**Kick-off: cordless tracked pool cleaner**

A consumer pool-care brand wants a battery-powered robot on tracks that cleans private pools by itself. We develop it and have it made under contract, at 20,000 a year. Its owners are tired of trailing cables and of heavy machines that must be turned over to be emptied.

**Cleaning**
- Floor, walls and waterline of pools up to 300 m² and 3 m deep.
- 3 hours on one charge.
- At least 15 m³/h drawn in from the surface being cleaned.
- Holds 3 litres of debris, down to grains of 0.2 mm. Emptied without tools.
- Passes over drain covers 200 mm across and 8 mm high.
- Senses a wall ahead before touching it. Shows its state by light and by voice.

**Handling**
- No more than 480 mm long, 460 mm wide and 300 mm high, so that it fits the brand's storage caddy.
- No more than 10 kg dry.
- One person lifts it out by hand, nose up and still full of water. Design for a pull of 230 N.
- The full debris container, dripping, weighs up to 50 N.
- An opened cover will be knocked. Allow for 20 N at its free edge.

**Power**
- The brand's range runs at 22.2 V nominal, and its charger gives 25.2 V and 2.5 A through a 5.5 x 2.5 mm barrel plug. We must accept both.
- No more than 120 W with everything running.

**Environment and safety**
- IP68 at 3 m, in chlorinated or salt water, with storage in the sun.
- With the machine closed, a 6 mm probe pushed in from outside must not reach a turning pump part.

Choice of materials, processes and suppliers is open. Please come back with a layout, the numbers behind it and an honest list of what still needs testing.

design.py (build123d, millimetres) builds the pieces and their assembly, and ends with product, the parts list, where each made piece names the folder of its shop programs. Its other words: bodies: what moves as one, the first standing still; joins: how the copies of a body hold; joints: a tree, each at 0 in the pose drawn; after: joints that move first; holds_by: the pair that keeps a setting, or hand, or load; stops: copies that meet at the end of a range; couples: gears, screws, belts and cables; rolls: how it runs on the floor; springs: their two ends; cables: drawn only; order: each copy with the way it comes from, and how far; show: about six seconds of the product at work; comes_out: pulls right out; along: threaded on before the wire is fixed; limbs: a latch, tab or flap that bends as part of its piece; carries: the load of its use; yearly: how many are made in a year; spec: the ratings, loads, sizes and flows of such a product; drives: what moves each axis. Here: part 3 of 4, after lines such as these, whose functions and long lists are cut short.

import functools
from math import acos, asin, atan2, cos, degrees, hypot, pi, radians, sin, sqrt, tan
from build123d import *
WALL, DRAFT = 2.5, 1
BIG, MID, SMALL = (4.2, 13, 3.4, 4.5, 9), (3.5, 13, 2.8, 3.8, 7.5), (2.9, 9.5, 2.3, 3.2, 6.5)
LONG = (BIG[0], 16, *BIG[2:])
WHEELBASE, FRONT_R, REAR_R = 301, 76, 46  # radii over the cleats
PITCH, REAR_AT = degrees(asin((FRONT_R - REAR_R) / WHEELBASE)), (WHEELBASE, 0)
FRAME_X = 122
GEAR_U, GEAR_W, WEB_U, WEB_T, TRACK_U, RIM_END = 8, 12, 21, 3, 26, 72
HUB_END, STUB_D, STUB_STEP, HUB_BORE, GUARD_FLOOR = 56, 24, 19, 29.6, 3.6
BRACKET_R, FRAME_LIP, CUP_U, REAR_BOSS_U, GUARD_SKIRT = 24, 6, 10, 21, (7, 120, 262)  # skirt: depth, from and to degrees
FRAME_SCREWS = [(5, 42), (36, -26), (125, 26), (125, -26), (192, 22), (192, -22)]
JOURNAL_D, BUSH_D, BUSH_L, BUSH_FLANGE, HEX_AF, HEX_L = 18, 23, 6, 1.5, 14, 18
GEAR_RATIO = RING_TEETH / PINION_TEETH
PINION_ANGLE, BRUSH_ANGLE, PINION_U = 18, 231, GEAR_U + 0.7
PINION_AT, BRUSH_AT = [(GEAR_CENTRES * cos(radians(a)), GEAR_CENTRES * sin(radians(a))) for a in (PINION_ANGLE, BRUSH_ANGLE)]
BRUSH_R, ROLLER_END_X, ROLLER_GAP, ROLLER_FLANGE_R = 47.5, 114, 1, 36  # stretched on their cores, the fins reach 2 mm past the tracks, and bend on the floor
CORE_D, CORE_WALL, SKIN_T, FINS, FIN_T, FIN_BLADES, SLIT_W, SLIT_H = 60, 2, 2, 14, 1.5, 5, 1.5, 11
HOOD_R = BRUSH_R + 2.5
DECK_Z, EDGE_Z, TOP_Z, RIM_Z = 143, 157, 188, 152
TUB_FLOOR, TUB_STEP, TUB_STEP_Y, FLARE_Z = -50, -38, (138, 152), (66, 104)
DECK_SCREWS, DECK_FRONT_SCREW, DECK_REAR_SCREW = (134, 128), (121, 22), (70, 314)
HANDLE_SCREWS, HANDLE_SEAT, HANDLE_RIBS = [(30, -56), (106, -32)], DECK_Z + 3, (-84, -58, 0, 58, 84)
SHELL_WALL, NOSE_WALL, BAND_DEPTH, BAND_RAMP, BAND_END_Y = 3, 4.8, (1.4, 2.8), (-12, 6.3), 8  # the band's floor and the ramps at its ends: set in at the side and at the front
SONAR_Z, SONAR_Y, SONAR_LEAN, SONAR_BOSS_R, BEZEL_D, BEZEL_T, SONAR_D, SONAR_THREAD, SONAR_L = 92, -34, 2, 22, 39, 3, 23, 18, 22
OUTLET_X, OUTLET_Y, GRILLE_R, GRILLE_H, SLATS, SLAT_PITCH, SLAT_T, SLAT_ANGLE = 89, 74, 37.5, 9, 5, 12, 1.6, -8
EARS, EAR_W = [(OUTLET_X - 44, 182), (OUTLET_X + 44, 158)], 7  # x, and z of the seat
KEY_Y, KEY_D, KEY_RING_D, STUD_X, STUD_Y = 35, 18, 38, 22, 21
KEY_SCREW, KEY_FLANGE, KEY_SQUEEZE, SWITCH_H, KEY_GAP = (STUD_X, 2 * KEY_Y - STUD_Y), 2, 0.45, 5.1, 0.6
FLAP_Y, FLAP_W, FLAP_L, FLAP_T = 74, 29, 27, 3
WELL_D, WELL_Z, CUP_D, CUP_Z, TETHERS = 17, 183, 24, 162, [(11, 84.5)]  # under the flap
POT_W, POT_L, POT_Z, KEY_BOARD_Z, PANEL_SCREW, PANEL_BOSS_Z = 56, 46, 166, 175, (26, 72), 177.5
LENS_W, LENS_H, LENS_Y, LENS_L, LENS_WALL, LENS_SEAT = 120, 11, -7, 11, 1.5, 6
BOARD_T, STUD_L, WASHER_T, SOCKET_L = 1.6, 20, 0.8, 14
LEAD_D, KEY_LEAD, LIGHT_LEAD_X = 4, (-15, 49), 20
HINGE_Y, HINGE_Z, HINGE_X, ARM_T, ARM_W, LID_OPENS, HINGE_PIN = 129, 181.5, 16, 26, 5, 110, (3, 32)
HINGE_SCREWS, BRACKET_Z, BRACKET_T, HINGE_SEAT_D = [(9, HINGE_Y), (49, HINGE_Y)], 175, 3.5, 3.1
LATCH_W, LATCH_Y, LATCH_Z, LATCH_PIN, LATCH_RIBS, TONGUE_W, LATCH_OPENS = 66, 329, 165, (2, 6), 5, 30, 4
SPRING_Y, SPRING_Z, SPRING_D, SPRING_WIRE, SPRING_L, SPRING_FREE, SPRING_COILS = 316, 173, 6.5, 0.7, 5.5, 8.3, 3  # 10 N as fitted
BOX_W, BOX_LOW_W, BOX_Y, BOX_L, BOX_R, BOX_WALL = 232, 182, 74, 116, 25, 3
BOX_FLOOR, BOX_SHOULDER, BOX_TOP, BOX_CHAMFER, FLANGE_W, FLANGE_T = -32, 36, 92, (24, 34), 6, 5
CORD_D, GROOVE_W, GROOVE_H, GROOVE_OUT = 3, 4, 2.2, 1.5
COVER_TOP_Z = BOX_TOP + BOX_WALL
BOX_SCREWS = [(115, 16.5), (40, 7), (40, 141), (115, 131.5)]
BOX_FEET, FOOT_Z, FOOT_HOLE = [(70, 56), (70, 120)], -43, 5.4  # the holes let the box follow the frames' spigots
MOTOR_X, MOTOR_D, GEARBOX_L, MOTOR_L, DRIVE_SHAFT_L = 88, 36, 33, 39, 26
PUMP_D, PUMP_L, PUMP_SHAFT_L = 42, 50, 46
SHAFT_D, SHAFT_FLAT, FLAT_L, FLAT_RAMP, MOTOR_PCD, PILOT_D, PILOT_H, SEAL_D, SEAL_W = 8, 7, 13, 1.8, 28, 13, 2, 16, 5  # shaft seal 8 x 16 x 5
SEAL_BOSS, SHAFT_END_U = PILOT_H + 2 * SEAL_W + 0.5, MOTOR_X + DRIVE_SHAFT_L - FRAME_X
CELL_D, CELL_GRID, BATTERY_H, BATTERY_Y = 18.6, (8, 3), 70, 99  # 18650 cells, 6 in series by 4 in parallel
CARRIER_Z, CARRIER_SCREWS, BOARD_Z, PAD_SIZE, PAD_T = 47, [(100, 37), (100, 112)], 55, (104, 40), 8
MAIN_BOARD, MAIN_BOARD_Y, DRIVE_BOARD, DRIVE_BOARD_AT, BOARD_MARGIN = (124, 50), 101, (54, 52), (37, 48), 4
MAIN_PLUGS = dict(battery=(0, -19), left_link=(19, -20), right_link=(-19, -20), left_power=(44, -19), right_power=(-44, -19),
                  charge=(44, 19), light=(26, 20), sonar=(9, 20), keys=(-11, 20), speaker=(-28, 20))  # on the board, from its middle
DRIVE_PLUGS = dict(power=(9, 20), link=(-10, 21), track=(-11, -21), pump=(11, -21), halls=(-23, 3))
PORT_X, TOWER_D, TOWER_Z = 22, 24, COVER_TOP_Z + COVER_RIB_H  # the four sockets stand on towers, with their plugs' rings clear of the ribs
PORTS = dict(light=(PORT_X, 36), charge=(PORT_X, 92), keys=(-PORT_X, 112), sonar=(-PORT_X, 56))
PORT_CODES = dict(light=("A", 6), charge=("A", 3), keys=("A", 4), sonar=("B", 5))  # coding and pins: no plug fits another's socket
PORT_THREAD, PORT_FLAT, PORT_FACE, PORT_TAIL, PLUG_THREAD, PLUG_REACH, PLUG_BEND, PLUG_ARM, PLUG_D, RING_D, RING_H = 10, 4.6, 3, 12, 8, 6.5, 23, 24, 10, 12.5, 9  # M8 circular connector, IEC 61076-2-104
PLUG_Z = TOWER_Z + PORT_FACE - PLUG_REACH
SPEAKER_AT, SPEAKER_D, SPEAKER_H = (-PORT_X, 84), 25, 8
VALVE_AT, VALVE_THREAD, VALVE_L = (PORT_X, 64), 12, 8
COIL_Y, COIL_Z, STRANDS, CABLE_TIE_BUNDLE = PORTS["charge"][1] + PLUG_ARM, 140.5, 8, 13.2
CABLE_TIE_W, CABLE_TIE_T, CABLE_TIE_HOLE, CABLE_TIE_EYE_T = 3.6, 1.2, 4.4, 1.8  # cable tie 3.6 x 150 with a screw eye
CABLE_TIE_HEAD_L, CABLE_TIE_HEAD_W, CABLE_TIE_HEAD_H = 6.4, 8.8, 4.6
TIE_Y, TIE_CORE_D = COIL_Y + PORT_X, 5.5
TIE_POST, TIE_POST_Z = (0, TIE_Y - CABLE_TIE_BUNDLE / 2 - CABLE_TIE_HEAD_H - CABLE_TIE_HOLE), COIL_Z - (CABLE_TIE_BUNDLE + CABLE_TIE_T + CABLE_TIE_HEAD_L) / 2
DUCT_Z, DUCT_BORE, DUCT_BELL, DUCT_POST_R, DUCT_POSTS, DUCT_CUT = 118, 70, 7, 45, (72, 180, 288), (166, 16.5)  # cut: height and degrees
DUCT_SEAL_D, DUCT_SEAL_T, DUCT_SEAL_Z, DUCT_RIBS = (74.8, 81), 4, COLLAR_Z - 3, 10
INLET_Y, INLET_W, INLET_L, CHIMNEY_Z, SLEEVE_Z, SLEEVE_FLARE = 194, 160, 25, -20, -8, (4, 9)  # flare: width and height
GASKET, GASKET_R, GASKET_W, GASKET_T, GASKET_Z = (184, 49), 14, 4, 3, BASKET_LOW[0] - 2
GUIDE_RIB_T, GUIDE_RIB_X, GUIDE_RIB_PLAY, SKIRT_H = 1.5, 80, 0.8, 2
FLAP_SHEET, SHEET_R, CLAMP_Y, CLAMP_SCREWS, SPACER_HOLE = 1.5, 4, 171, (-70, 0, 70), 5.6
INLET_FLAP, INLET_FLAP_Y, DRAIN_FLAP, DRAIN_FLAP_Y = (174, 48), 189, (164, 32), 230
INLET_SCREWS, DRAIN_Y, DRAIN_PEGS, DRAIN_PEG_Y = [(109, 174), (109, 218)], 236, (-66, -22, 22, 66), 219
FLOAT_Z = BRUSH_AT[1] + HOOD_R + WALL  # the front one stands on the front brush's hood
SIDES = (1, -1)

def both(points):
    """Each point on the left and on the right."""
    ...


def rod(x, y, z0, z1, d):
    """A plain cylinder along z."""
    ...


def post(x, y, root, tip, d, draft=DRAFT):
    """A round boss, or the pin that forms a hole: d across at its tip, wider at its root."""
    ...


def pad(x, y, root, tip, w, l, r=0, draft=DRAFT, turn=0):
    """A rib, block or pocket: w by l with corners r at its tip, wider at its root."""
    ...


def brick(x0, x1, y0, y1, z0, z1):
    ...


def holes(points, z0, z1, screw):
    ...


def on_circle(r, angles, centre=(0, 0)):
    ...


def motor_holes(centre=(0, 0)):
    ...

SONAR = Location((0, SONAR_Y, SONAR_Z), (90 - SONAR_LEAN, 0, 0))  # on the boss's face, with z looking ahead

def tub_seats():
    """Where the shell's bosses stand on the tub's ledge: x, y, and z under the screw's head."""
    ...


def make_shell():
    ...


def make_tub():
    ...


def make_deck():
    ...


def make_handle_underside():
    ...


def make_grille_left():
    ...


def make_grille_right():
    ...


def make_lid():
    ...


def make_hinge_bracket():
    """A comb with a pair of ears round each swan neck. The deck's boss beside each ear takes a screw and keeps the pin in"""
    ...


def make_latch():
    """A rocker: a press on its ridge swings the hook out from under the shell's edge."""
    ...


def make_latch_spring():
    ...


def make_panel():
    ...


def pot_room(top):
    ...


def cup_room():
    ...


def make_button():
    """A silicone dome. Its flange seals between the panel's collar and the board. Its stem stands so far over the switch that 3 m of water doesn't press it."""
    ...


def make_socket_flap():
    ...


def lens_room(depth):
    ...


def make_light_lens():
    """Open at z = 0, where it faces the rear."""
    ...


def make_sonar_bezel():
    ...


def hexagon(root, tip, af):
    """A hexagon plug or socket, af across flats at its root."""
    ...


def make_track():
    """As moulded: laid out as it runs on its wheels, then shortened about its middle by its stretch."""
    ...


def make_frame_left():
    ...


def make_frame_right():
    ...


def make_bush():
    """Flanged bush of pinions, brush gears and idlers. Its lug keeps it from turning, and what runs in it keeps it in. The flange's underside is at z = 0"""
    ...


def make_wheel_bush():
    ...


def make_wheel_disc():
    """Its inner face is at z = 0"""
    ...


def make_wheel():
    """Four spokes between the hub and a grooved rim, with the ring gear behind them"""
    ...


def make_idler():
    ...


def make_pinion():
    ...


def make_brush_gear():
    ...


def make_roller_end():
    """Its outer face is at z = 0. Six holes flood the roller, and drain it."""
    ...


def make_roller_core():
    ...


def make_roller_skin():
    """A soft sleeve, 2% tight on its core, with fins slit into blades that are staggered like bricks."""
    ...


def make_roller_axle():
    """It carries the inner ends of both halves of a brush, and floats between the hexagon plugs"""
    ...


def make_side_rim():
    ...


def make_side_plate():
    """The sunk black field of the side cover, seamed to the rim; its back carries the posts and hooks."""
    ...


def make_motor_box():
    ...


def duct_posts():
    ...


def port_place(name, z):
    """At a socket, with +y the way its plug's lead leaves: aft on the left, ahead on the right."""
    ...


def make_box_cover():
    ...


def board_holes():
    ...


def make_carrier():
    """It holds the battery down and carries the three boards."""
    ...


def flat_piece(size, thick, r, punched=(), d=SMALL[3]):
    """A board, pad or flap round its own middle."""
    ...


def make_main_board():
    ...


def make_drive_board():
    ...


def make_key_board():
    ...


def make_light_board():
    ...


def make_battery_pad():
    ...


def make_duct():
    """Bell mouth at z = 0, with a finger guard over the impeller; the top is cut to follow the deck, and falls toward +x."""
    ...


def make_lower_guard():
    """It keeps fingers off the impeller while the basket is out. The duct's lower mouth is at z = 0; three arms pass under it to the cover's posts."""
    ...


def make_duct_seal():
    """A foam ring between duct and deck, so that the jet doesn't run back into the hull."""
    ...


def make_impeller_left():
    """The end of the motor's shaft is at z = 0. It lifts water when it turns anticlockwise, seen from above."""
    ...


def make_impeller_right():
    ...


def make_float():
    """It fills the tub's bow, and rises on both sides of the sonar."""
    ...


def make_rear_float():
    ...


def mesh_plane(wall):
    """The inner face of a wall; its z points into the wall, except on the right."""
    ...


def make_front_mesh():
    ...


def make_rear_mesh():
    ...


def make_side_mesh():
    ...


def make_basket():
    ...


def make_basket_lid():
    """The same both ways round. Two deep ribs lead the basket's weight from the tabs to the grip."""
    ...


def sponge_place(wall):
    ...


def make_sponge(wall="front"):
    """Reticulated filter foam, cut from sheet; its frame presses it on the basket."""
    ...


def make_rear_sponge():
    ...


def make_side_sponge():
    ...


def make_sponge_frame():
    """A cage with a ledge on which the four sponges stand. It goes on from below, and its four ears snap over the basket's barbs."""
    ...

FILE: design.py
def make_inlet_gasket():
    """Soft closed-cell foam; the lid's tubes and ribs press the basket on it, so that no dirt passes by the mesh."""
    with BuildPart() as gasket:
        with BuildSketch():
            RectangleRounded(*GASKET, GASKET_R)
            RectangleRounded(GASKET[0] - 2 * GASKET_W, GASKET[1] - 2 * GASKET_W, GASKET_R - GASKET_W, mode=Mode.SUBTRACT)
        extrude(amount=GASKET_T)
    return gasket.part


def inlet_flap_holes():
    return [(x, CLAMP_Y - INLET_FLAP_Y) for x in CLAMP_SCREWS]


def make_inlet_flap():
    return flat_piece(INLET_FLAP, FLAP_SHEET, SHEET_R, inlet_flap_holes(), SPACER_HOLE)


def drain_flap_holes():
    return [(x, DRAIN_PEG_Y - DRAIN_FLAP_Y) for x in DRAIN_PEGS]


def make_drain_flap():
    return flat_piece(DRAIN_FLAP, FLAP_SHEET, SHEET_R, drain_flap_holes())


def make_flap_clamp():
    """Its spacers pass through the flap, so that the screws clamp solid plastic."""
    with BuildPart() as clamp:
        add(flat_piece((INLET_FLAP[0] - 8, 8), WALL, 2))
        add([post(x, 0, 0, 0.2 - FLAP_SHEET, SPACER_HOLE - 0.25) for x in CLAMP_SCREWS])
        add(holes([(x, 0) for x in CLAMP_SCREWS], -FLAP_SHEET, WALL, SMALL), mode=Mode.SUBTRACT)
    return clamp.part


def make_inlet_plate():
    """It frames the suction slot, leads the dirt to it, and clamps the drain flap."""
    top = TUB_STEP - FLAP_SHEET + 0.2
    low = top - WALL
    with BuildPart() as plate:
        add(pad(0, INLET_Y + 2, top, low, 228, 55, 5))
        add([pad(0, INLET_Y, top, TUB_STEP, INLET_W + 6, INLET_L + 6, 6)] + [rod(x, y, top, TUB_STEP, 7) for x, y in both(INLET_SCREWS)])
        add([rod(x, DRAIN_PEG_Y, top, TUB_STEP - 0.1, 3) for x in DRAIN_PEGS])
        ramp = dict(root=low, tip=low - SKIRT_H, l=1, draft=50)  # low skirts, ramped all round, which clear a drain cover
        add([pad(0, INLET_Y + 17, w=INLET_W + 10, **ramp)] + [pad(s * (INLET_W / 2 + 12), INLET_Y - 3, w=40, turn=-s * 69, **ramp) for s in SIDES])
        add([pad(0, INLET_Y, low - 1, TUB_STEP + 1, INLET_W + 0.6, INLET_L + 0.6, 3.3), *holes(both(INLET_SCREWS), low - 1, TUB_STEP + 1, SMALL)], mode=Mode.SUBTRACT)
    return plate.part

# ---------------------------------------------------------------- bought parts


def turned(*profile):
    """A solid of revolution about z from its half outline: r, z."""
    with BuildPart() as piece:
        with BuildSketch(Plane.XZ):
            Polygon(*profile, align=None)
        revolve(axis=Axis.Z)
    return piece.part


def make_pan_screw(d, length, head, high, point):
    with BuildPart() as screw:
        add(turned((0, -length), (d / 2 - point[0], -length), (d / 2, point[1] - length), (d / 2, 0), (head / 2, 0), (head / 2, high * 0.55), (head * 0.33, high), (0, high)))
        add([pad(0, 0, high, high * 0.4, head * 0.42, d * 0.18, draft=8, turn=a) for a in (0, 90)], mode=Mode.SUBTRACT)
    return screw.part


def make_tapping_screw(screw):
    d, length = screw[:2]
    return make_pan_screw(d, length, round(1.9 * d, 1), round(0.83 * d, 1), (0.4 * d, 0.8 * d))


def make_m3_screw(length):
    return make_pan_screw(3, length, 5.6, 2.4, (0.35, 0.36))


def make_contact_screw():
    with BuildPart() as screw:
        add([rod(0, 0, -STUD_L, 0, 3), rod(0, 0, 0, 3, 5.5)])
        add(hexagon(3, 1.5, 2.5), mode=Mode.SUBTRACT)
    return screw.part


def make_nut(af, high, d):
    with BuildPart() as nut:
        with BuildSketch():
            RegularPolygon(af / 2, 6, major_radius=False)
            Circle(d / 2, mode=Mode.SUBTRACT)
        extrude(amount=high)
    return nut.part


def make_washer():
    return turned((1.6, 0), (4.5, 0), (4.5, WASHER_T), (1.6, WASHER_T))


def make_pin(d, length):
    return turned((0, 0), (d / 2 - 0.2, 0), (d / 2, 0.3), (d / 2, length - 0.3), (d / 2 - 0.2, length), (0, length))


def motor_case(*profile):
    """A motor below its face at z = 0, with its pilot, four tapped holes and the room of its shaft."""
    with BuildPart() as case:
        add(turned((0, PILOT_H - 0.3), (PILOT_D / 2 - 0.05, PILOT_H - 0.3), (PILOT_D / 2 - 0.05, 0), *profile))
        add([rod(x, y, -7, 0, 3) for x, y in motor_holes()] + [rod(0, 0, -20, PILOT_H, SHAFT_D + 0.06)], mode=Mode.SUBTRACT)
    return case.part


def make_drive_motor():
    r, end = MOTOR_D / 2, -GEARBOX_L - MOTOR_L
    return motor_case((r, 0), (r, -GEARBOX_L), (r - 0.8, -GEARBOX_L), (r - 0.8, -GEARBOX_L - 1.5), (r - 0.1, -GEARBOX_L - 1.5), (r - 0.1, end + 7), (r - 1, end + 7), (r - 1, end + 1), (r - 2, end), (0, end))


def make_pump_motor():
    r = PUMP_D / 2
    return motor_case((r, 0), (r, -7), (r - 0.6, -7), (r - 0.6, 9 - PUMP_L), (r, 9 - PUMP_L), (r, 3 - PUMP_L), (r - 2, 1 - PUMP_L), (7, 1 - PUMP_L), (7, -PUMP_L), (0, -PUMP_L))


def make_shaft(length):
    """Its flat runs out in a ramp, over which the seals' lips slide."""
    flat, root = SHAFT_FLAT - SHAFT_D / 2, length - FLAT_L
    with BuildPart() as shaft:
        add(turned((0, -19.9), (SHAFT_D / 2, -19.9), (SHAFT_D / 2, length - 0.6), (SHAFT_D / 2 - 0.6, length), (0, length)))
        with BuildSketch(Plane.XZ):
            Polygon((flat, length), (flat, root), (SHAFT_D / 2 + 0.05, root - FLAT_RAMP), (SHAFT_D, length), align=None)
        extrude(amount=SHAFT_D, both=True, mode=Mode.SUBTRACT)
        add(rod(0, 0, length - 10, length, 3), mode=Mode.SUBTRACT)
    return shaft.part


def make_shaft_seal():
    r, out, w = SHAFT_D / 2, SEAL_D / 2 + 0.12, SEAL_W
    return turned((r + 0.9, 0), (out - 0.3, 0), (out, 0.5), (out, w - 0.5), (out - 0.3, w), (out - 1.1, w), (out - 1.1, 1.4), (r + 1.5, 1.4), (r + 1.8, 4.2), (r + 1.1, 4.7), (r - 0.2, 3.6), (r + 0.9, 1.4))


def make_cord_seal():
    with BuildPart() as seal:
        with BuildSketch(mode=Mode.PRIVATE) as run:
            RectangleRounded(BOX_W + 2 * GROOVE_OUT, BOX_L + 2 * GROOVE_OUT, BOX_R + GROOVE_OUT)
        path = run.wire()
        with BuildSketch(Plane(path @ 0, z_dir=path % 0)):
            Circle(CORD_D / 2)
        sweep(path=path)
    return seal.part


def make_battery():
    nx, ny = CELL_GRID
    with BuildPart() as pack:
        with BuildSketch():
            with GridLocations(CELL_D, CELL_D, nx, ny):
                Circle(CELL_D / 2 - 0.1)
            Rectangle((nx - 0.4) * CELL_D, (ny - 0.4) * CELL_D)
        extrude(amount=BATTERY_H)
        with BuildSketch(Plane.XY, Plane.XY.offset(BATTERY_H - 8)):  # cell holders, with the protection board in the upper one
            RectangleRounded(nx * CELL_D, ny * CELL_D, CELL_D / 2 - 1)
        extrude(amount=8)
    return pack.part


def contacts(name, z0, z1, d):
    pins = PORT_CODES[name][1]
    return [rod(x, y, z0, z1, d) for x, y in on_circle(1.7, [90 + k * 360 / pins for k in range(pins)])]


def make_lead_socket(name):
    """Its flange bears on z = 0."""
    r, mouth, floor = PORT_THREAD / 2, PLUG_THREAD / 2, PORT_FACE - 7
    with BuildPart() as socket:
        add(turned((0, -PORT_TAIL), (r, -PORT_TAIL), (r, 0), (6.5, 0), (6.5, PORT_FACE - 0.4), (6.1, PORT_FACE), (mouth, PORT_FACE), (mouth, floor), (2.7, floor), (2.7, PORT_FACE - 0.5), (0, PORT_FACE - 0.5)))
        add([brick(-9, 9, PORT_FLAT, 9, -PORT_TAIL, 0), *contacts(name, PORT_FACE - 5, PORT_FACE, 1.1)], mode=Mode.SUBTRACT)
    return socket.part


def make_lead_plug(name):
    """Angled; its threaded ring ends at z = 0, and the lead leaves toward +y."""
    r, ring, top = PLUG_D / 2, PLUG_THREAD / 2, PLUG_REACH + RING_H
    with BuildPart() as plug:
        add(turned((0, 7), (2.8, 7), (2.8, 0), (ring - 0.4, 0), (ring, 0.4), (ring, PLUG_REACH), (RING_D / 2, PLUG_REACH), (RING_D / 2, top), (r, top), (r, PLUG_BEND + r - 1.5), (r - 1.5, PLUG_BEND + r), (0, PLUG_BEND + r)))
        add(contacts(name, 2.5, 7, 1))
        with BuildSketch(Plane.XZ.shift_origin((0, 0, PLUG_BEND))):
            Circle(r - 1)
        extrude(amount=-PLUG_ARM)
    return plug.part


def make_cable_tie():
    r = CABLE_TIE_BUNDLE / 2
    with BuildPart() as tie:
        with Locations((-r - CABLE_TIE_T / 2, 0, -r - CABLE_TIE_HEAD_H / 2)):
            Box(CABLE_TIE_HEAD_L, CABLE_TIE_HEAD_W, CABLE_TIE_HEAD_H)
            fillet(tie.edges().filter_by(Axis.Z), CABLE_TIE_HEAD_L / 5)
            fillet(tie.faces().sort_by(Axis.Z)[0].edges(), CABLE_TIE_T / 3)
            Box(CABLE_TIE_T * 2, CABLE_TIE_W + 0.6, CABLE_TIE_HEAD_H, mode=Mode.SUBTRACT)  # the slot for the tail
            Box(CABLE_TIE_T, CABLE_TIE_W, CABLE_TIE_HEAD_H)  # the tail, cut flush
        with BuildSketch(Plane.XZ):  # the strap leaves the head sideways and comes back down into it
            Circle(r + CABLE_TIE_T)
            with Locations((-(r + CABLE_TIE_T) / 2, -(r + CABLE_TIE_T) / 2)):
                Rectangle(r + CABLE_TIE_T, r + CABLE_TIE_T)
            Circle(r, mode=Mode.SUBTRACT)
            with Locations((-r / 2, -r / 2)):
                Rectangle(r, r, mode=Mode.SUBTRACT)
        extrude(amount=CABLE_TIE_W / 2, both=True)
        if CABLE_TIE_HOLE:  # the screw eye below the head, its back flush with the head's side, so that the tail runs along the wall
            with BuildSketch(Plane((-r - CABLE_TIE_T / 2 - CABLE_TIE_HEAD_L / 2, 0, -r - CABLE_TIE_HEAD_H - CABLE_TIE_HOLE), (0, 1, 0), (1, 0, 0))):
                Circle(CABLE_TIE_HOLE)
                with Locations((0, CABLE_TIE_HOLE / 2 + 0.5)):
                    Rectangle(1.4 * CABLE_TIE_HOLE, CABLE_TIE_HOLE + 1)
                Circle(CABLE_TIE_HOLE / 2, mode=Mode.SUBTRACT)
            extrude(amount=CABLE_TIE_EYE_T)
    return tie.part


def make_relief_valve():
    """Its flange bears on z = 0."""
    with BuildPart() as valve:
        add([rod(0, 0, -VALVE_L, 0, VALVE_THREAD), make_nut(16, 3, 1), turned((0, 0), (7, 0), (7, 6), (6, 7), (0, 7))])
    return valve.part


def make_sonar():
    """Its head bears on z = 0 and looks toward +z."""
    return turned((0, 2), (SONAR_D / 2 - 3, 2), (SONAR_D / 2 - 2.6, 1.6), (SONAR_D / 2, 1.6), (SONAR_D / 2, 0), (SONAR_THREAD / 2, 0), (SONAR_THREAD / 2, 4 - SONAR_L), (4, 4 - SONAR_L), (3, -SONAR_L), (0, -SONAR_L))


def make_charge_socket():
    with BuildPart() as socket:
        add(turned((0, 1), (1.2, 1), (1.2, -8), (3.15, -8), (3.15, 2), (6.4, 2), (6.9, 1.5), (6.9, 0), (6, 0), (6, -SOCKET_L), (0, -SOCKET_L)))
        add([brick(-1.1, 1.1, y - 0.2, y + 0.2, -SOCKET_L - 3, -SOCKET_L) for y in (-4, 4)])
    return socket.part


def make_speaker():
    """An exciter: its foot, at z = 0, is glued to the wall that it drives."""
    r = SPEAKER_D / 2
    return turned((0, 0), (r, 0), (r, -1.2), (r - 3, -1.2), (r - 3, -3.5), (r - 1, -3.5), (r - 1, 1 - SPEAKER_H), (r - 2, -SPEAKER_H), (0, -SPEAKER_H))


def make_panel_potting():
    with BuildPart() as resin:
        add(pot_room(KEY_BOARD_Z))
        add([rod(x, y, POT_Z + 2, KEY_BOARD_Z, 6.5) for x, y in both([(STUD_X, STUD_Y)])] + [rod(*KEY_LEAD, POT_Z, KEY_BOARD_Z, LEAD_D)], mode=Mode.SUBTRACT)
        add([rod(x, y, KEY_BOARD_Z - 2.5, KEY_BOARD_Z, 5.6) for x, y in both([KEY_SCREW])], mode=Mode.SUBTRACT)
    return resin.part


def make_socket_potting():
    with BuildPart() as resin:
        add(cup_room())
        add([rod(0, FLAP_Y, WELL_Z - SOCKET_L, WELL_Z, 12.1), rod(0, FLAP_Y, WELL_Z - WALL - 4.4, WELL_Z, 16.4), rod(0, FLAP_Y, CUP_Z, WELL_Z, LEAD_D)], mode=Mode.SUBTRACT)
        add([brick(-1.2, 1.2, FLAP_Y + y - 0.3, FLAP_Y + y + 0.3, WELL_Z - SOCKET_L - 3.1, WELL_Z) for y in (-4, 4)], mode=Mode.SUBTRACT)
    return resin.part


def make_lens_potting():
    with BuildPart() as resin:
        add(lens_room(LENS_SEAT))
        add([brick(-70, 70, -9, 9, LENS_SEAT - BOARD_T, LENS_L), rod(LIGHT_LEAD_X, 0, 0, LENS_L, LEAD_D)], mode=Mode.SUBTRACT)
    return resin.part


# ---------------------------------------------------------------- assembly

HULL = Location((0, 0, FRONT_R), (-PITCH, 0, 0))
NAMES = {1: "left", -1: "right"}
LENS = HULL * Plane.XZ.offset(-LENS_Y - LENS_L).shift_origin((0, LENS_Y + LENS_L, DECK_Z + LENS_H / 2)).location
NOSE, AHEAD = HULL * SONAR, (0, -cos(radians(SONAR_LEAN)), sin(radians(SONAR_LEAN)))
BOARD_TOP = BOARD_Z + BOARD_T


def up(x, y, z, turn=0):
    return HULL * Location((x, y, z), (0, 0, turn))


def down(x, y, z):
    return HULL * Location((x, y, z), (180, 0, 0))


def side(s, u=0, at=(0, 0), spin=0):
    """On the left or right, u outward of the side frame's inner face, with z pointing outward."""
    return HULL * Pos(s * (FRAME_X + u), *at) * Rot(0, 90 - 90 * s, 0) * Plane.YZ.location * Rot(0, 0, spin)


def meshed(s, angle):
    """How far a small gear is turned to mesh with the ring at that angle."""
    return s * angle * (1 - GEAR_RATIO)


def rollers():
    """Side, axis and turn of the four brush halves."""
    return [(s, BRUSH_AT, meshed(s, BRUSH_ANGLE)) for s in SIDES] + [(s, REAR_AT, 0) for s in SIDES]


if __name__ == "__main__":
    big, mid, small, m3_short, m3_long = make_tapping_screw(BIG), make_tapping_screw(MID), make_tapping_screw(SMALL), make_m3_screw(8), make_m3_screw(10)
    track, wheel, wheel_bush, disc, idler, pinion, brush_gear = make_track(), make_wheel(), make_wheel_bush(), make_wheel_disc(), make_idler(), make_pinion(), make_brush_gear()
    bush, rim, plate, end, core, skin, axle = make_bush(), make_side_rim(), make_side_plate(), make_roller_end(), make_roller_core(), make_roller_skin(), make_roller_axle()
    drive_motor, drive_shaft, pump_motor, pump_shaft, seal = make_drive_motor(), make_shaft(DRIVE_SHAFT_L), make_pump_motor(), make_shaft(PUMP_SHAFT_L), make_shaft_seal()
    duct, lower_guard, duct_seal, drive_board, side_mesh, side_sponge = make_duct(), make_lower_guard(), make_duct_seal(), make_drive_board(), make_side_mesh(), make_side_sponge()
    long, lead_nut = make_tapping_screw(LONG), make_nut(12, 2.5, PORT_THREAD)
    stud, washer, stud_nut, hinge_pin, latch_pin = make_contact_screw(), make_washer(), make_nut(5.5, 2.4, 3), make_pin(*HINGE_PIN), make_pin(*LATCH_PIN)
    pumps, studs, motor_u, shaft_top = both([(OUTLET_X, OUTLET_Y)]), both([(STUD_X, STUD_Y)]), MOTOR_X - FRAME_X, BOX_TOP + PUMP_SHAFT_L
    assembly = Compound(children=[
        HULL * make_tub(),  # Tub-1
        HULL * make_shell(),  # Shell-1
        HULL * make_deck(),  # Deck-1
        HULL * make_handle_underside(),  # Handle underside-1
        HULL * make_grille_left(),  # Left grille-1
        HULL * make_grille_right(),  # Right grille-1
        *[down(*at) * big for at in tub_seats()],  # Shell screw
        *[down(x, y, DECK_Z - SHELL_WALL) * big for x, y in both([DECK_SCREWS])],  # Deck screw
        *[down(x, y, DECK_Z - SHELL_WALL) * long for x, y in both([DECK_FRONT_SCREW])],  # Nose screw
        *[up(x, y, DECK_Z + WALL) * mid for x, y in both([DECK_REAR_SCREW])],  # Rim screw
        *[down(x, y, HANDLE_SEAT) * small for x, y in both(HANDLE_SCREWS)],  # Handle screw
        *[up(x, OUTLET_Y, z + WALL) * small for x, z in both(EARS)],  # Grille screw
        HULL * make_lid(),  # Lid-1
        HULL * make_hinge_bracket(),  # Hinge bracket-1
        *[side(s, HINGE_X + (ARM_T - HINGE_PIN[1]) / 2 - FRAME_X, (HINGE_Y, HINGE_Z)) * hinge_pin for s in SIDES],  # Hinge pin
        *[down(x, y, BRACKET_Z - BRACKET_T) * small for x, y in both(HINGE_SCREWS)],  # Hinge screw
        HULL * make_latch(),  # Latch-1
        up(0, SPRING_Y, SPRING_Z) * make_latch_spring(),  # Latch spring-1
        *[side(s, LATCH_W / 2 - 2.7 - FRAME_X, (LATCH_Y, LATCH_Z)) * latch_pin for s in SIDES],  # Latch pin
        HULL * make_panel(),  # Panel-1
        up(0, KEY_Y, TOP_Z) * make_button(),  # Button-1
        up(0, KEY_Y, KEY_BOARD_Z) * make_key_board(),  # Key board-1
        *[down(x, y, KEY_BOARD_Z) * small for x, y in both([KEY_SCREW])],  # Key screw
        *[up(x, y, TOP_Z) * washer for x, y in studs],  # Contact washer
        *[up(x, y, TOP_Z + WASHER_T) * stud for x, y in studs],  # Water contact
        *[down(x, y, KEY_BOARD_Z) * stud_nut for x, y in studs],  # Contact nut
        up(0, FLAP_Y, WELL_Z) * make_charge_socket(),  # Charge socket-1
        down(0, FLAP_Y, WELL_Z - WALL) * make_nut(14, 4.3, 12),  # Socket nut-1
        up(0, FLAP_Y, TOP_Z) * make_socket_flap(),  # Socket flap-1
        HULL * make_panel_potting(),  # Panel potting-1
        HULL * make_socket_potting(),  # Socket potting-1
        *[down(x, y, PANEL_BOSS_Z - WALL) * small for x, y in both([PANEL_SCREW])],  # Panel screw
        LENS * make_light_lens(),  # Light lens-1
        LENS * Pos(0, 0, LENS_SEAT - BOARD_T) * make_light_board(),  # Light board-1
        LENS * make_lens_potting(),  # Lens potting-1
        NOSE * make_sonar_bezel(),  # Sonar bezel-1
        NOSE * Pos(0, 0, BEZEL_T / 2) * make_sonar(),  # Sonar-1
        NOSE * Pos(0, 0, -WALL - 4) * make_nut(22, 4, SONAR_THREAD),  # Sonar nut-1
        side(1) * make_frame_left(),  # Left frame-1
        side(-1) * make_frame_right(),  # Right frame-1
        *[side(s, CUP_U + WALL, at) * big for s in SIDES for at in FRAME_SCREWS],  # Frame screw
        *[side(s, u, at) * Rot(flip, 0, 0) * bush for s in SIDES for u, at, flip in ((BUSH_L, PINION_AT, 0), (BUSH_L, BRUSH_AT, 0), (REAR_BOSS_U, REAR_AT, 0), (0, REAR_AT, 180))],  # Bush
        *[side(s) * wheel_bush for s in SIDES],  # Wheel bush
        *[side(s) * wheel for s in SIDES],  # Drive wheel
        *[side(s, HUB_END + 0.5) * disc for s in SIDES],  # Wheel disc
        *[side(s, HUB_END + 0.5 + WALL) * big for s in SIDES],  # Disc screw
        *[side(s, 0, PINION_AT, meshed(s, PINION_ANGLE)) * pinion for s in SIDES],  # Pinion
        *[side(s, SHAFT_END_U + WALL, PINION_AT) * m3_long for s in SIDES],  # Pinion screw
        *[side(s, 0, BRUSH_AT, meshed(s, BRUSH_ANGLE)) * brush_gear for s in SIDES],  # Brush gear
        *[side(s, 0, REAR_AT) * idler for s in SIDES],  # Idler
        *[side(s, TRACK_U) * track for s in SIDES],  # Track
        *[side(s) * plate for s in SIDES],  # Side plate
        *[side(s) * rim for s in SIDES],  # Side rim
        *[side(s, x - FRAME_X, at, spin) * Rot(flip, 0, 0) * end for s, at, spin in rollers() for x, flip in ((ROLLER_END_X, 0), (ROLLER_GAP / 2, 180))],  # Roller end
        *[side(s, ROLLER_GAP / 2 + WALL - FRAME_X, at) * core for s, at, _ in rollers()],  # Roller core
        *[side(s, ROLLER_GAP / 2 + WALL - FRAME_X, at, s * (PITCH - 90) + 180 / FINS) * skin for s, at, _ in rollers()],  # Roller skin
        *[side(1, -FRAME_X, at) * axle for at in (BRUSH_AT, REAR_AT)],  # Roller axle
        HULL * make_motor_box(),  # Motor box-1
        *[down(x, y, FOOT_Z - WALL) * big for x, y in both(BOX_FEET)],  # Foot screw
        *[side(s, motor_u, PINION_AT) * drive_motor for s in SIDES],  # Drive motor
        *[side(s, motor_u, PINION_AT, meshed(s, PINION_ANGLE)) * drive_shaft for s in SIDES],  # Drive shaft
        *[side(s, BOX_LOW_W / 2 - FRAME_X, at) * m3_short for s in SIDES for at in motor_holes(PINION_AT)],  # Drive motor screw
        *[side(s, motor_u + PILOT_H + k * SEAL_W, PINION_AT) * seal for k in (0, 1) for s in SIDES],  # Drive seal
        up(0, BATTERY_Y, BOX_FLOOR + BOX_WALL) * make_battery(),  # Battery-1
        up(0, BATTERY_Y, BOX_FLOOR + BOX_WALL + BATTERY_H) * make_battery_pad(),  # Battery pad-1
        HULL * make_carrier(),  # Carrier-1
        *[up(x, y, CARRIER_Z + WALL) * small for x, y in both(CARRIER_SCREWS)],  # Carrier screw
        up(0, MAIN_BOARD_Y, BOARD_Z) * make_main_board(),  # Main board-1
        *[up(x, y, BOARD_Z) * drive_board for x, y in both([DRIVE_BOARD_AT])],  # Drive board
        *[up(x, y, BOARD_TOP) * small for x, y in board_holes()],  # Board screw
        up(0, BOX_Y, BOX_TOP - GROOVE_H + CORD_D / 2) * make_cord_seal(),  # Cord seal-1
        HULL * make_box_cover(),  # Box cover-1
        *[up(x, y, COVER_TOP_Z) * mid for x, y in both(BOX_SCREWS)],  # Cover screw
        HULL * port_place("keys", TOWER_Z) * make_lead_socket("keys"),  # Lead socket-1
        HULL * port_place("keys", PLUG_Z) * make_lead_plug("keys"),  # Lead plug-1
        HULL * port_place("light", TOWER_Z) * make_lead_socket("light"),  # Light lead socket-1
        HULL * port_place("light", PLUG_Z) * make_lead_plug("light"),  # Light lead plug-1
        HULL * port_place("charge", TOWER_Z) * make_lead_socket("charge"),  # Charge lead socket-1
        HULL * port_place("charge", PLUG_Z) * make_lead_plug("charge"),  # Charge lead plug-1
        HULL * port_place("sonar", TOWER_Z) * make_lead_socket("sonar"),  # Sonar lead socket-1
        HULL * port_place("sonar", PLUG_Z) * make_lead_plug("sonar"),  # Sonar lead plug-1
        *[down(x, y, TOWER_Z - BOX_WALL) * lead_nut for x, y in PORTS.values()],  # Lead socket nut
        up(0, TIE_Y, COIL_Z) * Plane.ZX.location * make_cable_tie(),  # Cable tie-1
        up(*TIE_POST, TIE_POST_Z + CABLE_TIE_EYE_T) * big,  # Tie screw-1
        up(*VALVE_AT, COVER_TOP_Z) * make_relief_valve(),  # Relief valve-1
        down(*VALVE_AT, BOX_TOP) * make_nut(15, 3, VALVE_THREAD),  # Valve nut-1
        up(*SPEAKER_AT, BOX_TOP) * make_speaker(),  # Speaker-1
        *[up(x, y, BOX_TOP) * pump_motor for x, y in pumps],  # Pump motor
        *[up(x, y, BOX_TOP) * pump_shaft for x, y in pumps],  # Pump shaft
        *[up(*at, COVER_TOP_Z) * m3_short for pump in pumps for at in motor_holes(pump)],  # Pump motor screw
        *[up(x, y, BOX_TOP + PILOT_H + k * SEAL_W) * seal for k in (0, 1) for x, y in pumps],  # Pump seal
        up(*pumps[0], shaft_top) * make_impeller_left(),  # Left impeller-1
        up(*pumps[1], shaft_top) * make_impeller_right(),  # Right impeller-1
        *[up(x, y, shaft_top + WALL) * m3_long for x, y in pumps],  # Impeller screw
        *[up(s * OUTLET_X, OUTLET_Y, DUCT_Z, 90 - 90 * s) * lower_guard for s in SIDES],  # Lower guard
        *[up(s * OUTLET_X, OUTLET_Y, DUCT_Z, 90 - 90 * s) * duct for s in SIDES],  # Duct
        *[up(x, y, DUCT_Z + WALL) * mid for x, y in duct_posts()],  # Duct screw
        *[up(x, y, DUCT_SEAL_Z) * duct_seal for x, y in pumps],  # Duct seal
        up(0, 0, FLOAT_Z) * make_float(),  # Float-1
        up(0, 0, HOOD_R + WALL) * make_rear_float(),  # Rear float-1
        HULL * make_basket(),  # Basket-1
        HULL * mesh_plane("front").location * make_front_mesh(),  # Front mesh-1
        HULL * mesh_plane("rear").location * make_rear_mesh(),  # Rear mesh-1
        *[HULL * mesh_plane(wall).location * side_mesh for wall in ("left", "right")],  # Side mesh
        HULL * sponge_place("front") * make_sponge(),  # Sponge-1
        HULL * sponge_place("rear") * make_rear_sponge(),  # Rear sponge-1
        *[HULL * sponge_place(wall) * side_sponge for wall in ("left", "right")],  # Side sponge
        HULL * make_sponge_frame(),  # Sponge frame-1
        up(0, INLET_Y, GASKET_Z) * make_inlet_gasket(),  # Inlet gasket-1
        HULL * make_basket_lid(),  # Basket lid-1
        up(0, INLET_FLAP_Y, SLEEVE_Z) * make_inlet_flap(),  # Inlet flap-1
        up(0, CLAMP_Y, SLEEVE_Z + FLAP_SHEET - 0.2) * make_flap_clamp(),  # Flap clamp-1
        *[up(x, CLAMP_Y, SLEEVE_Z + FLAP_SHEET - 0.2 + WALL) * small for x in CLAMP_SCREWS],  # Clamp screw
        up(0, DRAIN_FLAP_Y, TUB_STEP - FLAP_SHEET) * make_drain_flap(),  # Drain flap-1
        HULL * make_inlet_plate(),  # Inlet plate-1
        *[down(x, y, TUB_STEP - FLAP_SHEET + 0.2 - WALL) * small for x, y in both(INLET_SCREWS)],  # Inlet screw
    ])


def at(x, y, z):
    """A point of the hull, as it stands on the floor."""
    return [round(v, 3) for v in (HULL * Pos(x, y, z)).position]


def way(x, y, z):
    return [round(a - b, 5) for a, b in zip((HULL * Pos(x, y, z)).position, HULL.position)]


def each(name, last, first=1, step=1):
    return [f"{name}-{k}" for k in range(first, last + 1, step)]


def put(copies, direction=None, travel=30, **more):
    step = {"put": [copies] if isinstance(copies, str) else copies, **more}
    return {**step, "from": way(*direction), "travel": travel} if direction else step


def made(name, material, finish, **more):
    return name, {"folder": name.lower().replace(" ", "_"), "material": material, "finish": finish, **more}


def thread(male, d, pitch, z0, z1, x=0, y=0):
    return {"male": male, "d": d, "pitch": pitch, "from": [x, y, z0], "to": [x, y, z1]}


def tapping(screw, *uses):
    return {f"{use} screw": {"bought": f"TAPPING {screw[0]}x{screw[1]}", "material": "stainless steel 316", "finish": "stainless steel"} for use in uses}


def lead(d, finish, *points):
    return {"d": d, "finish": finish, "through": [["hull", at(*p), way(*v)] for p, v in points]}


def loom(d, pitch, colours, *points):
    """Single cores side by side, at the pitch of their plug."""
    shifts = [(k - (len(colours) - 1) / 2) * pitch for k in range(len(colours))]
    return [lead(d, f"{colour} rubber", *[((x + shift, y, z), v) for (x, y, z), v in points]) for colour, shift in zip(colours, shifts)]


POLES, PHASES, SIGNALS = ("red", "black"), ("yellow", "green", "blue"), ("red", "white", "black")
UP, DOWN, FORE, AFT = (0, 0, 1), (0, 0, -1), (0, -1, 0), (0, 1, 0)
BLUE, BLACK, SMOKE, WHITE, GREY = "#2b3a80 paint", "#1b1b1e plastic", "clear #666b85", "#eeeeea plastic", "#77787c plastic"
DRIVE_MOTOR = "brushless planetary gear motor 36 mm, 24 V 30 W, 27:1, 140 rpm, 0.6 N m, Hall sensors"
PUMP_MOTOR = "brushless motor 42 mm, 24 V 40 W, 2850 rpm, 0.12 N m, two ball bearings"
SEALING_SCREW = {"bought": "sealing screw M3x8, pan head with O-ring and locking patch", "material": "stainless steel 316", "finish": "stainless steel", "threads": [thread(True, 3, 0.5, 0, -8)]}
SHAFT_SEAL = {"bought": "rotary shaft seal 8 x 16 x 5, type A, FKM", "material": "rubber FKM", "finish": "#5a3a2a rubber", "grams": 2}
RESIN = {"bought": "polyurethane potting resin", "material": "polyurethane resin", "finish": "black"}
M3_LONG = {"bought": "ISO7045 M3x10", "material": "stainless steel 316", "finish": "stainless steel"}
LEADS = dict(keys="Lead", light="Light lead", charge="Charge lead", sonar="Sonar lead")
SPONGES = ["Sponge-1", "Rear sponge-1", *each("Side sponge", 2)]
SOCKET = "DC barrel socket, panel 5.5 x 2.5, M12, 30 V 5 A, sealed"
RANGE_SENSOR = "underwater ultrasonic range sensor M18, 5 V 0.1 W, IP68"
MOTOR_THREADS = [thread(False, 3, 0.5, 0, -7, x, y) for x, y in motor_holes()]
PLUG_TOP = BOARD_TOP + 9

def plug(name, side_of_drive_board=0):
    """The top of a socket on the main board, or on the left or right drive board."""
    s = side_of_drive_board
    x, y = DRIVE_PLUGS[name] if s else MAIN_PLUGS[name]
    return (x + s * DRIVE_BOARD_AT[0], y + (DRIVE_BOARD_AT[1] if s else MAIN_BOARD_Y), PLUG_TOP)


def connector(name):
    """Socket and plug of a lead."""
    kind = "M8 {}, {} pins".format(*PORT_CODES[name])
    rating = "30 V, 4 A, IP68" if name == "charge" else "30 V, 1.5 A, IP68"
    return {f"{LEADS[name]} socket": {"bought": f"submersible circular connector {kind}, panel, front mount with O-ring and flat, potted cores, {rating}", "material": "stainless steel 316", "finish": "stainless steel", "grams": 6,
                                      "threads": [thread(True, PORT_THREAD, 0.75, 0, -PORT_TAIL), thread(False, PLUG_THREAD, 1, PORT_FACE, PORT_FACE - 7)]},
            f"{LEADS[name]} plug": {"bought": f"submersible circular cable plug {kind}, angled, moulded on its lead, {rating}", "material": "PVC", "finish": BLACK, "grams": 6,
                                    "threads": [thread(True, PLUG_THREAD, 1, 0, PLUG_REACH)]}}


def service_loop(name, strands, ahead, *onward):
    """A lead from its plug by the points ahead into the coil, through the tie once for each of its strands, then on to where it is potted. Uncoiled, it lets the upper body stand ahead of the tub."""
    x, y = PORTS[name]
    heading = AFT if x > 0 else FORE
    bundle = [(0, 0), *on_circle((CABLE_TIE_BUNDLE - LEAD_D) / 2, [k * 360 / (STRANDS - 1) - 90 for k in range(STRANDS - 1)])]  # outward and upward
    places = [bundle[k] for k in strands]
    coil = [((*on_circle(PORT_X + out, [a], (0, COIL_Y))[0], COIL_Z + rise), (*on_circle(1, [a + 90])[0], 0)) for out, rise in places for a in range(0, 360, 90)]
    (out, rise), charge_y = places[0], PORTS["charge"][1]
    over_plug = [] if name == "charge" else [((PORT_X + out, charge_y, COIL_Z + rise), AFT), coil[0]]  # the other leads come in over the charger's plug
    return lead(LEAD_D, "black rubber", ((x, y + heading[1] * PLUG_ARM, PLUG_Z + PLUG_BEND), heading), *ahead, *over_plug, *coil[1:-1], *onward)


def port_cores(name, pitch, colours, *between):
    """From a socket's tail to the main board."""
    return loom(pitch - 0.1, pitch, colours, ((*PORTS[name], TOWER_Z - PORT_TAIL), DOWN), ((*PORTS[name], BOX_TOP - 3), DOWN), *between, (plug(name), DOWN))


def side_bodies(s):
    k, n = (3 - s) // 2, NAMES[s]
    # Each axle floats in both halves of its brush, and is counted with the left one
    front, rear = [[*each("Roller end", 2 * i, 2 * i - 1), f"Roller core-{i}", f"Roller skin-{i}"] for i in (k, k + 2)]
    return {f"{n} wheel": [f"Drive wheel-{k}"], f"{n} pinion": [f"Pinion-{k}", f"Drive shaft-{k}", f"Pinion screw-{k}"],
            f"{n} front brush": [f"Brush gear-{k}", *front, *["Roller axle-1"] * (s > 0)], f"{n} rear brush": [f"Idler-{k}", *rear, *["Roller axle-2"] * (s > 0)],
            f"{n} impeller": [f"{n.title()} impeller-1", f"Pump shaft-{k}", f"Impeller screw-{k}"]}


def side_joints(s):
    n = NAMES[s]
    axles = {"wheel": (FRAME_X + 40, 0, 0), "pinion": (FRAME_X + 3, *PINION_AT), "front brush": (FRAME_X + 3, *BRUSH_AT), "rear brush": (FRAME_X + 10, *REAR_AT)}
    return [*[{"name": f"{n} {part}", "type": "hinge", "on": "hull", "moves": f"{n} {part}", "at": at(s * x, y, z), "axis": [1, 0, 0]} for part, (x, y, z) in axles.items()],
            {"name": f"{n} pump", "type": "hinge", "on": "hull", "moves": f"{n} impeller", "at": at(s * OUTLET_X, OUTLET_Y, BOX_TOP), "axis": way(0, 0, s)}]


def side_couples(s):
    k, n = (3 - s) // 2, NAMES[s]
    return [{"follows": f"{n} pinion", "drive": f"{n} wheel", "ratio": GEAR_RATIO, "between": [f"Pinion-{k}", f"Drive wheel-{k}"]},
            {"follows": f"{n} front brush", "drive": f"{n} wheel", "ratio": GEAR_RATIO, "between": [f"Brush gear-{k}", f"Drive wheel-{k}"]},
            {"follows": f"{n} rear brush", "drive": f"{n} wheel", "between": [f"Idler-{k}", f"Drive wheel-{k}"], "belt": f"Track-{k}"}]


def side_drives(s):
    k, n = (3 - s) // 2, NAMES[s]
    return [{"joint": f"{n} wheel", "by": [f"Drive motor-{k}", f"Drive shaft-{k}"], "rated": 1.8, "peak": 3.3, "speed": 252},  # 0.6 N m, or 1.1 at the current limit, x 60/18 x 0.9; 19 m/min
            {"joint": f"{n} pump", "by": [f"Pump motor-{k}", f"Pump shaft-{k}"], "rated": 0.12, "peak": 0.14, "speed": 17100}]


def side_joins(s):
    k, n = (3 - s) // 2, NAMES[s].title()
    return [*[[b, f"{n} frame-1", "press"] for b in each("Bush", 4 * k, 4 * k - 3)],  # only snug: a lug holds each bush, and its gear, idler or roller traps it
            [f"Brush gear-{k}", f"Roller end-{2 * k - 1}", "press"], [f"Idler-{k}", f"Roller end-{2 * k + 3}", "press"],  # snug hexagons, trapped by wheel and side plate
            [f"Side rim-{k}", f"Side plate-{k}", "weld"], [f"Side plate-{k}", f"{n} frame-1", "snap"],
            [f"Latch pin-{k}", "Lid-1", "glue"], [f"Side mesh-{k}", "Basket-1", "overmould"], [f"Water contact-{k}", "Panel-1", "glue"],  # epoxy seals each contact's hole
            [f"Impeller screw-{k}", f"Pump shaft-{k}", "glue"], [f"Pinion screw-{k}", f"Drive shaft-{k}", "glue"]]  # thread locker; the shafts' flats carry the torque


def roller_steps(i):
    """Both halves of the front (1) or rear (3) brush, on their axle."""
    def half(k, s):
        return [put(f"Roller core-{k}"), put(f"Roller skin-{k}", (s, 0, 0), 120), put(f"Roller end-{2 * k - 1}", (s, 0, 0), 35), put(f"Roller end-{2 * k}", (-s, 0, 0), 35)]

    return [{"group": f"brush {i}", "steps": [*half(i, 1), put(f"Roller axle-{(i + 1) // 2}", (-1, 0, 0), 110), {"group": f"half {i}", "steps": half(i + 1, -1)}, put(f"@half {i}", (-1, 0, 0), 110)]},
            put(f"@brush {i}", (0, i - 2, -0.6), 110)]


def frame_steps(s):
    k, n, out = (3 - s) // 2, NAMES[s], (s, 0, 0)
    screws = len(FRAME_SCREWS)
    return [{"group": f"{n} frame", "steps": [put(f"{n.title()} frame-1"), put(each("Bush", 4 * k - 1, 4 * k - 3), out), put(f"Bush-{4 * k}", (-s, 0, 0))]},
            put(f"@{n} frame", out, 40), put(each("Frame screw", screws * k, screws * (k - 1) + 1), out)]


def track_steps(s):
    k, n, out = (3 - s) // 2, NAMES[s], (s, 0, 0)
    return [put([f"Pinion-{k}", f"Brush gear-{k}"], out, 60), put(f"Pinion screw-{k}", out, 40), put(f"Wheel bush-{k}", out, 45), put(f"Drive wheel-{k}", out, 60),
            put(f"Wheel disc-{k}", out), put(f"Disc screw-{k}", out), put(f"Idler-{k}", out, 60), put(f"Track-{k}", out, 60),
            {"group": f"{n} cover", "steps": [put(f"Side plate-{k}"), put(f"Side rim-{k}", out)]}, put(f"@{n} cover", out, 90)]


def motor_steps(s):
    k, out = (3 - s) // 2, (s, 0, 0)
    return [put([f"Drive motor-{k}", f"Drive shaft-{k}"], path=[way(-s * 27.5, 0, 0), way(0, 0, 110)]), put(each("Drive motor screw", 4 * k, 4 * k - 3), out),
            put(f"Drive seal-{k}", out), put(f"Drive seal-{k + 2}", out)]


def side_leads(s):
    n, x = NAMES[s], s * (MOTOR_X - GEARBOX_L - MOTOR_L)
    y, z = PINION_AT
    over = PLUG_TOP + 9
    track = [lead(1.6, f"{colour} rubber", ((x, y - 8 + 2.5 * k, z), (-s, 0, 0)), ((s * 4, y - 8 + 2.5 * k, z + 14), UP), ((s * 4, y - 8 + 2.5 * k, PLUG_TOP), UP),
                  ((plug("track", s)[0] + s * 2.5 * (k - 1), *plug("track", s)[1:]), DOWN)) for k, colour in enumerate(PHASES)]
    pump = loom(1.6, 2.5, PHASES, ((s * OUTLET_X, OUTLET_Y - PUMP_D / 2 + 0.5, PLUG_TOP - 6), FORE), ((s * (OUTLET_X - 16), 32, over), (-s, -0.5, 0.3)), (plug("pump", s), DOWN))
    return [*track, *pump, *loom(2, 4, POLES, (plug(f"{n}_power"), UP), (plug("power", s), DOWN)), *loom(1.2, 2, SIGNALS, (plug(f"{n}_link"), UP), (plug("link", s), DOWN)),
            lead(3, "grey rubber", ((x, y + 8, z), (-s, 0, 0)), ((s * 4, y + 8, z + 14), UP), ((s * 4, y + 8, PLUG_TOP + 2), UP), (plug("halls", s), DOWN))]


product = {
    "name": "Tracked robotic pool cleaner",
    "yearly": 20000,
    "pieces": {
        **dict([
            made("Tub", "ASA", BLACK), made("Shell", "ABS", BLUE), made("Deck", "PC-ABS", BLUE), made("Handle underside", "PC-ABS", BLUE),
            made("Left grille", "ABS", BLUE), made("Right grille", "ABS", BLUE), made("Lid", "PC", SMOKE), made("Latch", "PC", SMOKE),
            made("Hinge bracket", "PP-GF30", BLACK), made("Latch spring", "stainless steel 304", "stainless steel"),
            made("Panel", "ASA", BLACK), made("Button", "silicone", "clear #1c1c24"), made("Socket flap", "silicone", "black rubber"),
            made("Light lens", "PC", "#7fdcff plastic"), made("Sonar bezel", "ABS", BLUE),
            made("Left frame", "ASA", BLACK), made("Right frame", "ASA", BLACK), made("Bush", "HDPE", WHITE), made("Wheel bush", "HDPE", WHITE),
            made("Drive wheel", "acetal (POM)", GREY), made("Wheel disc", "ASA", GREY), made("Pinion", "acetal (POM)", WHITE), made("Brush gear", "acetal (POM)", WHITE),
            made("Idler", "acetal (POM)", BLACK), made("Track", "rubber EPDM", "black rubber"), made("Side plate", "ASA", BLACK), made("Side rim", "ABS", BLUE),
            made("Roller end", "ABS", BLACK), made("Roller core", "ABS", GREY), made("Roller skin", "silicone", "black rubber"), made("Roller axle", "stainless steel 316", "stainless steel"),
            made("Motor box", "PC-ABS V0", "#3a3c42 plastic"), made("Box cover", "PC-ABS V0", "#3a3c42 plastic"), made("Carrier", "ABS V0", GREY), made("Battery pad", "foam", "dark grey"),
            made("Main board", "FR4", "green"), made("Drive board", "FR4", "green"), made("Key board", "FR4", "black"), made("Light board", "FR4", "white"),
            made("Left impeller", "PP-GF30", BLACK), made("Right impeller", "PP-GF30", BLACK), made("Duct", "ABS", BLACK), made("Lower guard", "ABS", BLACK), made("Duct seal", "foam", "dark grey"), made("Float", "foam", "white"), made("Rear float", "foam", "white"),
            made("Basket", "PP", GREY), made("Basket lid", "PP", "#4a4b55 plastic"), made("Sponge frame", "PP", GREY), made("Flap clamp", "PP", GREY), made("Inlet plate", "ABS", BLACK),
            made("Sponge", "foam", "dark grey"), made("Rear sponge", "foam", "dark grey"), made("Side sponge", "foam", "dark grey"), made("Inlet gasket", "foam", "dark grey"),
            made("Front mesh", "fabric", "white"), made("Rear mesh", "fabric", "white"), made("Side mesh", "fabric", "white"),  # polyester, 180 um
            made("Inlet flap", "silicone", "black rubber"), made("Drain flap", "rubber EPDM", "black rubber")]),
        **tapping(BIG, "Shell", "Deck", "Frame", "Disc", "Foot", "Tie"), **tapping(LONG, "Nose"), **tapping(MID, "Rim", "Cover", "Duct"),
        **tapping(SMALL, "Handle", "Grille", "Hinge", "Panel", "Key", "Carrier", "Board", "Clamp", "Inlet"),
        "Pinion screw": M3_LONG, "Impeller screw": M3_LONG, "Drive motor screw": SEALING_SCREW, "Pump motor screw": SEALING_SCREW,
        "Drive seal": SHAFT_SEAL, "Pump seal": SHAFT_SEAL, "Panel potting": RESIN, "Socket potting": RESIN, "Lens potting": RESIN,
        "Hinge pin": {"bought": "ISO2338 3x32", "material": "stainless steel 316", "finish": "stainless steel"},
        "Latch pin": {"bought": "ISO2338 2x6", "material": "stainless steel 316", "finish": "stainless steel"},
        "Water contact": {"bought": "ISO4762 M3x20", "material": "stainless steel 316", "finish": "brass"},
        "Contact washer": {"bought": "large washer ISO 7093 M3", "material": "stainless steel 316", "finish": "brass"},
        "Contact nut": {"bought": "ISO4032 M3", "material": "stainless steel 316", "finish": "stainless steel"},
        "Drive motor": {"bought": DRIVE_MOTOR, "material": "steel", "finish": "steel", "grams": 310, "threads": MOTOR_THREADS},
        "Drive shaft": {"bought": DRIVE_MOTOR, "material": "stainless steel 316", "finish": "stainless steel", "grams": 18, "threads": [thread(False, 3, 0.5, DRIVE_SHAFT_L, DRIVE_SHAFT_L - 10)]},
        "Pump motor": {"bought": PUMP_MOTOR, "material": "steel", "finish": "steel", "grams": 290, "threads": MOTOR_THREADS},
        "Pump shaft": {"bought": PUMP_MOTOR, "material": "stainless steel 316", "finish": "stainless steel", "grams": 26, "threads": [thread(False, 3, 0.5, PUMP_SHAFT_L, PUMP_SHAFT_L - 10)]},
        "Battery": {"bought": "lithium-ion battery pack 22.2 V 14 Ah, 6S4P 18650, with protection board, thermal cut-off and thermistor", "finish": "#2f6fc0 plastic", "grams": 1250},
        "Cord seal": {"bought": "O-ring 207 x 3, EPDM 50 Shore A", "material": "rubber EPDM", "finish": "black rubber"},
        **connector("keys"), **connector("light"), **connector("charge"), **connector("sonar"),
        "Lead socket nut": {"bought": "panel nut M10 x 0.75", "material": "brass", "finish": "nickel", "grams": 1, "threads": [thread(False, PORT_THREAD, 0.75, 0, 2.5)]},
        "Cable tie": {"bought": "cable tie 3.6 x 150, screw eye M4, nylon, 180 N", "material": "pa66", "finish": BLACK, "grams": 0.8},
        "Relief valve": {"bought": "one-way pressure relief valve M12 x 1.5 for battery housings, opens at 0.2 bar, with O-ring, IP68", "material": "PA6", "finish": BLACK, "grams": 3,
                         "threads": [thread(True, VALVE_THREAD, 1.5, 0, -VALVE_L)]},
        "Valve nut": {"bought": "panel nut M12 x 1.5, nylon", "material": "PA6", "finish": BLACK, "grams": 0.5, "threads": [thread(False, VALVE_THREAD, 1.5, 0, 3)]},
        "Charge socket": {"bought": SOCKET, "material": "PA6", "finish": "nickel", "grams": 3, "threads": [thread(True, 12, 1, 0, -SOCKET_L)]},
        "Socket nut": {"bought": "panel nut M12 x 1", "material": "brass", "finish": "nickel", "grams": 2, "threads": [thread(False, 12, 1, 0, 4.3)]},
        "Sonar": {"bought": RANGE_SENSOR, "material": "PA6", "finish": "#35457f plastic", "grams": 15, "threads": [thread(True, SONAR_THREAD, 1, 0, 4 - SONAR_L)]},
        "Sonar nut": {"bought": "panel nut M18 x 1, nylon", "material": "PA6", "finish": BLACK, "grams": 1, "threads": [thread(False, SONAR_THREAD, 1, 0, 4)]},
        "Speaker": {"bought": "surface exciter 25 mm, 8 ohm 0.5 W", "material": "zinc steel", "finish": "zinc steel", "grams": 14},
    },
    "bodies": {"hull": ["Tub-1"], **side_bodies(1), **side_bodies(-1), "lid": ["Lid-1", "Latch spring-1", *each("Latch pin", 2)], "latch": ["Latch-1"],
               "basket": ["Basket-1", "Basket lid-1", "Front mesh-1", "Rear mesh-1", *each("Side mesh", 2), *SPONGES, "Sponge frame-1", "Inlet flap-1", "Flap clamp-1", *each("Clamp screw", 3)]},
    "joins": [
        *side_joins(1), *side_joins(-1),
        *[[f"Roller end-{k}", f"Roller core-{(k + 1) // 2}", "glue"] for k in range(1, 9)], *[[f"Roller skin-{k}", f"Roller core-{k}", "press"] for k in range(1, 5)],
        *[[seal, "Motor box-1", "press"] for seal in each("Drive seal", 4)], *[[seal, "Box cover-1", "press"] for seal in each("Pump seal", 4)],
        ["Speaker-1", "Box cover-1", "glue"], ["Battery pad-1", "Battery-1", "glue"], ["Rear float-1", "Tub-1", "glue"], ["Inlet gasket-1", "Tub-1", "glue"], ["Socket flap-1", "Panel-1", "press"],
        ["Panel potting-1", "Panel-1", "glue"], ["Panel potting-1", "Key board-1", "glue"], ["Socket potting-1", "Panel-1", "glue"], ["Lens potting-1", "Light lens-1", "glue"], ["Lens potting-1", "Light board-1", "glue"],
        ["Front mesh-1", "Basket-1", "overmould"], ["Rear mesh-1", "Basket-1", "overmould"], ["Sponge frame-1", "Basket-1", "snap"], ["Basket lid-1", "Basket-1", "snap"]],
    "joints": [
        *side_joints(1), *side_joints(-1),
        {"name": "lid", "type": "hinge", "on": "hull", "moves": "lid", "at": at(0, HINGE_Y, HINGE_Z), "axis": [1, 0, 0], "range": [0, LID_OPENS], "after": {"latch": LATCH_OPENS}},
        {"name": "latch", "type": "hinge", "on": "lid", "moves": "latch", "at": at(0, LATCH_Y, LATCH_Z), "axis": [1, 0, 0], "range": [0, LATCH_OPENS]},
        {"name": "basket", "type": "slide", "on": "hull", "moves": "basket", "at": at(0, INLET_Y, CHIMNEY_Z), "axis": way(*UP), "range": [0, 230], "comes_out": True, "holds_by": "hand", "after": {"latch": LATCH_OPENS, "lid": LID_OPENS}}],
    "stops": [{"joint": "lid", "at": 0, "between": ["Lid-1", "Deck-1"]}, {"joint": "lid", "at": LID_OPENS, "between": ["Lid-1", "Deck-1"]}, {"joint": "basket", "at": 0, "between": ["Basket-1", "Tub-1"]},
              {"joint": "latch", "at": 0, "between": ["Latch-1", "Lid-1"]}],
    "limbs": [
        {"name": "inlet flap", "of": "Inlet flap-1", "box": [[-90, CLAMP_Y + 6 - INLET_FLAP_Y, -1], [90, 30, 3]], "at": at(0, CLAMP_Y + 6, SLEEVE_Z + FLAP_SHEET), "axis": [1, 0, 0], "range": [0, 70]},
        {"name": "drain flap", "of": "Drain flap-1", "box": [[-90, DRAIN_PEG_Y + 7 - DRAIN_FLAP_Y, -1], [90, 30, 3]], "at": at(0, DRAIN_PEG_Y + 7, TUB_STEP - FLAP_SHEET), "axis": [-1, 0, 0], "range": [0, 25]},
        {"name": "socket flap", "of": "Socket flap-1", "box": [[-20, -20, -3], [20, WELL_D / 2 + 0.4, 4]], "at": at(0, FLAP_Y + WELL_D / 2 + 0.4, TOP_Z + FLAP_T), "axis": [-1, 0, 0], "range": [0, 110]},
        {"name": "button", "of": "Button-1", "box": [[-5, -5, -7], [5, 5, 2]], "at": at(0, KEY_Y + KEY_D / 2, TOP_Z), "axis": [1, 0, 0], "range": [0, 5.5]}],
